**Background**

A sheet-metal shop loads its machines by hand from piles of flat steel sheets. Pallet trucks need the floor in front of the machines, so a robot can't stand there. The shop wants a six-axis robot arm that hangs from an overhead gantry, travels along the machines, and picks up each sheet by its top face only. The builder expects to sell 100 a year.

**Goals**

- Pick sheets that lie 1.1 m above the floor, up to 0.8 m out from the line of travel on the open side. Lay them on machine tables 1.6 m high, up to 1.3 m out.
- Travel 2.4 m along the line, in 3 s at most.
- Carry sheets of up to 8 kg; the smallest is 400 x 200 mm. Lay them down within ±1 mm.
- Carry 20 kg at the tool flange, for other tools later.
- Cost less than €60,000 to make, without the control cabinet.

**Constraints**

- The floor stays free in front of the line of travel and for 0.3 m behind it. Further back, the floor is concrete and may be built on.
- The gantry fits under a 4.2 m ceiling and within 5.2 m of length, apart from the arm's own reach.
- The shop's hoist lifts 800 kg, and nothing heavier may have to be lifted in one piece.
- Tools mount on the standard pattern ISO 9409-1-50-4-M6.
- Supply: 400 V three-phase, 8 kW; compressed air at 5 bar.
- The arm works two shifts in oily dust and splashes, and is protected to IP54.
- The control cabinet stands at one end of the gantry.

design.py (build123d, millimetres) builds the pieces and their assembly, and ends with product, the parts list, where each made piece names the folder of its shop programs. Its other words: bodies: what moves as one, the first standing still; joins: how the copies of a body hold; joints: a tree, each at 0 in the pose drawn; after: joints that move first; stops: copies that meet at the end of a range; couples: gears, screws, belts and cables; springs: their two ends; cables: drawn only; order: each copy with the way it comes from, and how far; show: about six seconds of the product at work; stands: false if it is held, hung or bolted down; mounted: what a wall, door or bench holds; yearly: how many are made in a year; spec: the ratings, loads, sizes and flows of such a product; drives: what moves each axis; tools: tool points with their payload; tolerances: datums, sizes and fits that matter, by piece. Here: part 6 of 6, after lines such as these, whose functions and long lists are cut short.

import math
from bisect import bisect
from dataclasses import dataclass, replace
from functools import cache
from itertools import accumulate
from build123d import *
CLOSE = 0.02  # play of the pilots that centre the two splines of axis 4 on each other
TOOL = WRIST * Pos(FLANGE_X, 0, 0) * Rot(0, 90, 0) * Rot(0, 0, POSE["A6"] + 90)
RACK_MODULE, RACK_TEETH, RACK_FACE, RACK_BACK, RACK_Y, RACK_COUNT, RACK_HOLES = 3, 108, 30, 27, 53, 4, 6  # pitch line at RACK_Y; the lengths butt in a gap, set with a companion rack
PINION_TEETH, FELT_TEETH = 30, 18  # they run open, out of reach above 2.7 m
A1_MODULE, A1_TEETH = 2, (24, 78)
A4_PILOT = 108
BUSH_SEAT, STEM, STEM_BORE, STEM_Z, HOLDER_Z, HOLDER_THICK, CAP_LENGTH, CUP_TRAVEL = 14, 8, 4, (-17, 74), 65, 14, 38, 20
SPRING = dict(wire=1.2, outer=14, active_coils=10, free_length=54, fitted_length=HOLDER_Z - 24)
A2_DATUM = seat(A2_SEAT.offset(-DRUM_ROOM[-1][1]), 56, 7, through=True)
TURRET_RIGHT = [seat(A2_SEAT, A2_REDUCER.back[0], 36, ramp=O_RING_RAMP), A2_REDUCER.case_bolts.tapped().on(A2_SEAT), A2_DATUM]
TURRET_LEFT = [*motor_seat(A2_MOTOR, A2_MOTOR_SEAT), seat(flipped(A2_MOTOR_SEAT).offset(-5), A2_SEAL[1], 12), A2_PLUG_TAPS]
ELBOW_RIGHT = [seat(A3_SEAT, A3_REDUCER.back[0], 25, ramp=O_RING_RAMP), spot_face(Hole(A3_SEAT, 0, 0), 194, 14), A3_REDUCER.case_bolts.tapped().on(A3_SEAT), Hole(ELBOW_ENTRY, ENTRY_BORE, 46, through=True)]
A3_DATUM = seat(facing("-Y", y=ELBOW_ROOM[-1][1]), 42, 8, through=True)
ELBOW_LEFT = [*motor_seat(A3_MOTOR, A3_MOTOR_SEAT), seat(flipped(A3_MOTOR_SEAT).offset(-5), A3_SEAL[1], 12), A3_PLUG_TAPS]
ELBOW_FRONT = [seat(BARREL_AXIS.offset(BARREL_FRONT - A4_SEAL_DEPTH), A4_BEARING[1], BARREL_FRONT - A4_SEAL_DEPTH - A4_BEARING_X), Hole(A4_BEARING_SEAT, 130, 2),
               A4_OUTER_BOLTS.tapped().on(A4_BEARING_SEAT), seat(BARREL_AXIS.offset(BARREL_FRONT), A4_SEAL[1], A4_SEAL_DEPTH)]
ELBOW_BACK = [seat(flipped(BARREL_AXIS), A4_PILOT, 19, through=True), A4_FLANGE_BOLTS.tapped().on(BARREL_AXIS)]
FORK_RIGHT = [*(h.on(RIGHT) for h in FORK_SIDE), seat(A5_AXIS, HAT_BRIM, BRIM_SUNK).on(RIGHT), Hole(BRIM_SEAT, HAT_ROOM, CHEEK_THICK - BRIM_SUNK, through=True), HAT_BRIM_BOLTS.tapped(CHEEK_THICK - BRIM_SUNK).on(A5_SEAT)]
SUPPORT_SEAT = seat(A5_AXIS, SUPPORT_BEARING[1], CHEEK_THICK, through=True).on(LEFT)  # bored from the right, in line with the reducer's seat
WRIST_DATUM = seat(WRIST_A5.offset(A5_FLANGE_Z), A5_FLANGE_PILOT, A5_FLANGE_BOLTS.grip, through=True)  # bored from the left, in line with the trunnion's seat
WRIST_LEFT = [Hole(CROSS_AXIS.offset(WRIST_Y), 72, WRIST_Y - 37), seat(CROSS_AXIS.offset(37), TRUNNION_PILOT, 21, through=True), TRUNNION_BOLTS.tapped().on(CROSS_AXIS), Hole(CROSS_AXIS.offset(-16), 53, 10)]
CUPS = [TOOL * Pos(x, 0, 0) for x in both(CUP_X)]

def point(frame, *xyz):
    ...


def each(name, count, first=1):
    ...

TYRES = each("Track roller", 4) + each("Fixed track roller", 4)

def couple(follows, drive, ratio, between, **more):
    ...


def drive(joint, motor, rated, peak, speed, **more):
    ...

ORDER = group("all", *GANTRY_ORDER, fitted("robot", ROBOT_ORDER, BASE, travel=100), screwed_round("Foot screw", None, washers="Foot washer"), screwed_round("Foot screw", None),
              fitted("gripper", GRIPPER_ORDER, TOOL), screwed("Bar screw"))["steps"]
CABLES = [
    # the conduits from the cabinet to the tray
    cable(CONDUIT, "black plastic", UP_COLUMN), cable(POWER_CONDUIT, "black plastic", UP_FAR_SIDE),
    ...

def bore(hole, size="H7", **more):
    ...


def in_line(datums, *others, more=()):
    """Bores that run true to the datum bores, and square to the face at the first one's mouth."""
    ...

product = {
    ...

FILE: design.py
    "couples": [
        couple("pinion", "rail", 360 / (math.pi * RACK_MODULE * PINION_TEETH), "Rail pinion, Rack"),
        couple("felt", "rail", 360 / (math.pi * RACK_MODULE * FELT_TEETH), "Felt pinion, Rack"),
        couple("rail rotor", "pinion", 10, "Gearhead input, Gearhead output", unit=True),
        *(couple(f"roller {k + 1}", "rail", None, f"{tyre}, Guide bar-{k % 2 + 1}", friction=True) for k, tyre in enumerate(TYRES)),
        *(couple(f"side roller {k + 1}", "rail", None, f"Side roller-{k + 1}, Guide bar-{k // 2 % 2 + 1}", friction=True) for k in range(8)),
        couple("a1 gear", "A1", -36.75, "A1 input sleeve, A1 carrier", unit=True),
        couple("a1 rotor", "a1 gear", A1_TEETH[1] / A1_TEETH[0], "A1 pinion, A1 centre gear"),
        couple("a2 rotor", "A2", -121, "A2 input gear, A2 carrier", unit=True),
        couple("a3 rotor", "A3", 121, "A3 input gear, A3 carrier", unit=True),
        couple("a4 rotor", "A4", -80, "A4 wave generator, A4 flexspline", unit=True),
        couple("a5 input", "A5", 81, "A5 wave generator, A5 circular spline", unit=True),  # the flexspline stands still
        couple("a5 rotor", "a5 input", None, "Pulley-1, Pulley-3", belt="Belt-1"),
        couple("a6 input", "A6", -50, "A6 wave generator, A6 flexspline", unit=True),
        couple("cross shaft", "a6 input", -1, "Mitre gear left, Mitre gear right"),
        couple("a6 rotor", "cross shaft", None, "Pulley-2, Pulley-4", belt="Belt-2"),  # to keep A6 still, this motor also follows A5 at 1:1
    ],

    # Stretched out with its full load, A2 takes 0.35 s to reach its speed. That tilts the main bearing of A1 with 2,400 of the 2,450 N m
    # that it allows; an emergency stop at A2's peak gives 3,300 of the 4,900 allowed for that.
    "drives": [
        drive("rail", "Rail motor, Rail rotor", 1900, 5700, 1000),
        drive("A1", "A1 motor, A1 rotor", 980, 2450, 175),
        drive("A2", "A2 motor, A2 rotor", 1078, 2695, 175),
        drive("A3", "A3 motor, A3 rotor", 412, 1029, 170),
        drive("A4", "A4 motor, A4 rotor", 63, 137, 360),
        drive("A5", "Wrist motor-1, Wrist rotor-1", 63, 137, 360),
        drive("A6", "Wrist motor-2, Wrist rotor-2", 25, 56, 600, **{"with": "A5"}),
    ],
    # The flange is rated for 20 kg. These two cups hold 386 N, and are rated for sheets of 9 kg: twice safe at 5 m/s2 sideways, or in any tilt.
    "tools": [{"on": "Tool flange-1", "at": point(TOOL), "payload_kg": 20}],  # the ranges are the bare arm's: where A5 is far bent, the controller keeps the gripper bar off the fork
    "springs": [{"copy": f"Cup spring-{k}", "from": ["tool", point(cup, 0, 0, HOLDER_Z - SPRING["fitted_length"])], "to": [f"cup {k}", point(cup, 0, 0, HOLDER_Z)]} for k, cup in enumerate(CUPS, 1)],
    # The cabinet with its seven drives, safety board and stop circuit is left out; the conduits end at the foot of the second column. Its supplies:
    # 400 V three-phase, 12 A, fused at 16 A: each motor has its own drive (peak A, three times rated: rail 18, A1 24, A2 30, A3 12, A4 7.5, A5 and A6 4.5 each)
    # and a power lead with its own earth core, 1.5 mm2 to the rail and A1 to A3, 0.5 to the rest.
    # 24 V, 8 A: seven brakes (a pair in each power lead, from the drive's brake output), two overtravel switches (safety inputs), and in the ejector's lead
    # its supply valve (I/O output 1), its blow-off valve (I/O output 2; it lets air in between check valve and cups, which frees the sheet) and its vacuum switch (I/O input).
    # 5 V, 0.2 A from each drive: its motor's encoder, through the encoder lead. 3.6 V, 0.7 mA: the encoders' back-up, from the battery through the battery board.
    # The stop buttons open both channels of the drives' safe torque off and drop the brakes. Air at 5 bar feeds the ejector.
    "cables": CABLES,
    "order": ORDER,
    "show": [
        {"move": {"A1": 200, "A2": 60, "A3": -90, "A5": -30}, "seconds": 1.5},
        {"move": {"A2": 84, "A3": -128, "A5": -44, "cup 1": 15, "cup 2": 15}, "seconds": 0.7},
        {"move": {"A2": 60, "A3": -110, "A5": -50, "cup 1": 0, "cup 2": 0}, "seconds": 0.5},
        {"move": {"rail": 1600, "A1": 120, "A4": 60, "A5": -70, "A6": 90}, "seconds": 1.6},
        {"move": {"A2": 84, "A3": -128, "A4": 0, "A5": -44, "cup 1": 15, "cup 2": 15}, "seconds": 0.7},
        {"move": {"A2": 60, "A3": -110, "A5": -50, "A6": 0, "cup 1": 0, "cup 2": 0}, "seconds": 0.6},
        {"move": {"rail": 0, "A1": 0, "A2": 0, "A3": 0, "A5": 0}, "seconds": 1.6},
    ],
    # The seats that must be in line on axes 2 to 5
    "tolerances": {
        "Turret": in_line([TURRET_RIGHT[0]], A2_DATUM, TURRET_LEFT[0]),
        "Elbow housing": in_line([ELBOW_FRONT[0], ELBOW_RIGHT[0]], A3_DATUM, ELBOW_LEFT[0], more=[bore(ELBOW_BACK[0], "H6", position=CLOSE)]),
        "Forearm": in_line([FORK_RIGHT[2]], SUPPORT_SEAT),
        "Wrist body": in_line([WRIST_LEFT[1]], WRIST_DATUM),
        "A4 motor flange": {"general": "ISO 2768-mK", "datums": [[0, 60, 0], [0, (A4_PILOT - CLOSE) / 2, 1]], "features": [{"at": [0, (A4_PILOT - CLOSE) / 2, 1], "size": [-0.005, CLOSE]}]},
    },
    "stands": False,
    "mounted": each("Floor plate", 2),  # each on eight M24 anchors, which belong to the floor and stay undrawn
    "spec": {"grams": 2150000, "volts": 400, "watts": 8000, "ip": 54,
             "flows": [{"of": "air", "bar": 0.6, "in": point(cup, 0, 0, HOLDER_Z + HOLDER_THICK + 5), "out": point(cup, 0, 0, 2 - CAP_LENGTH), "bore": 3.5} for cup in CUPS]},
}
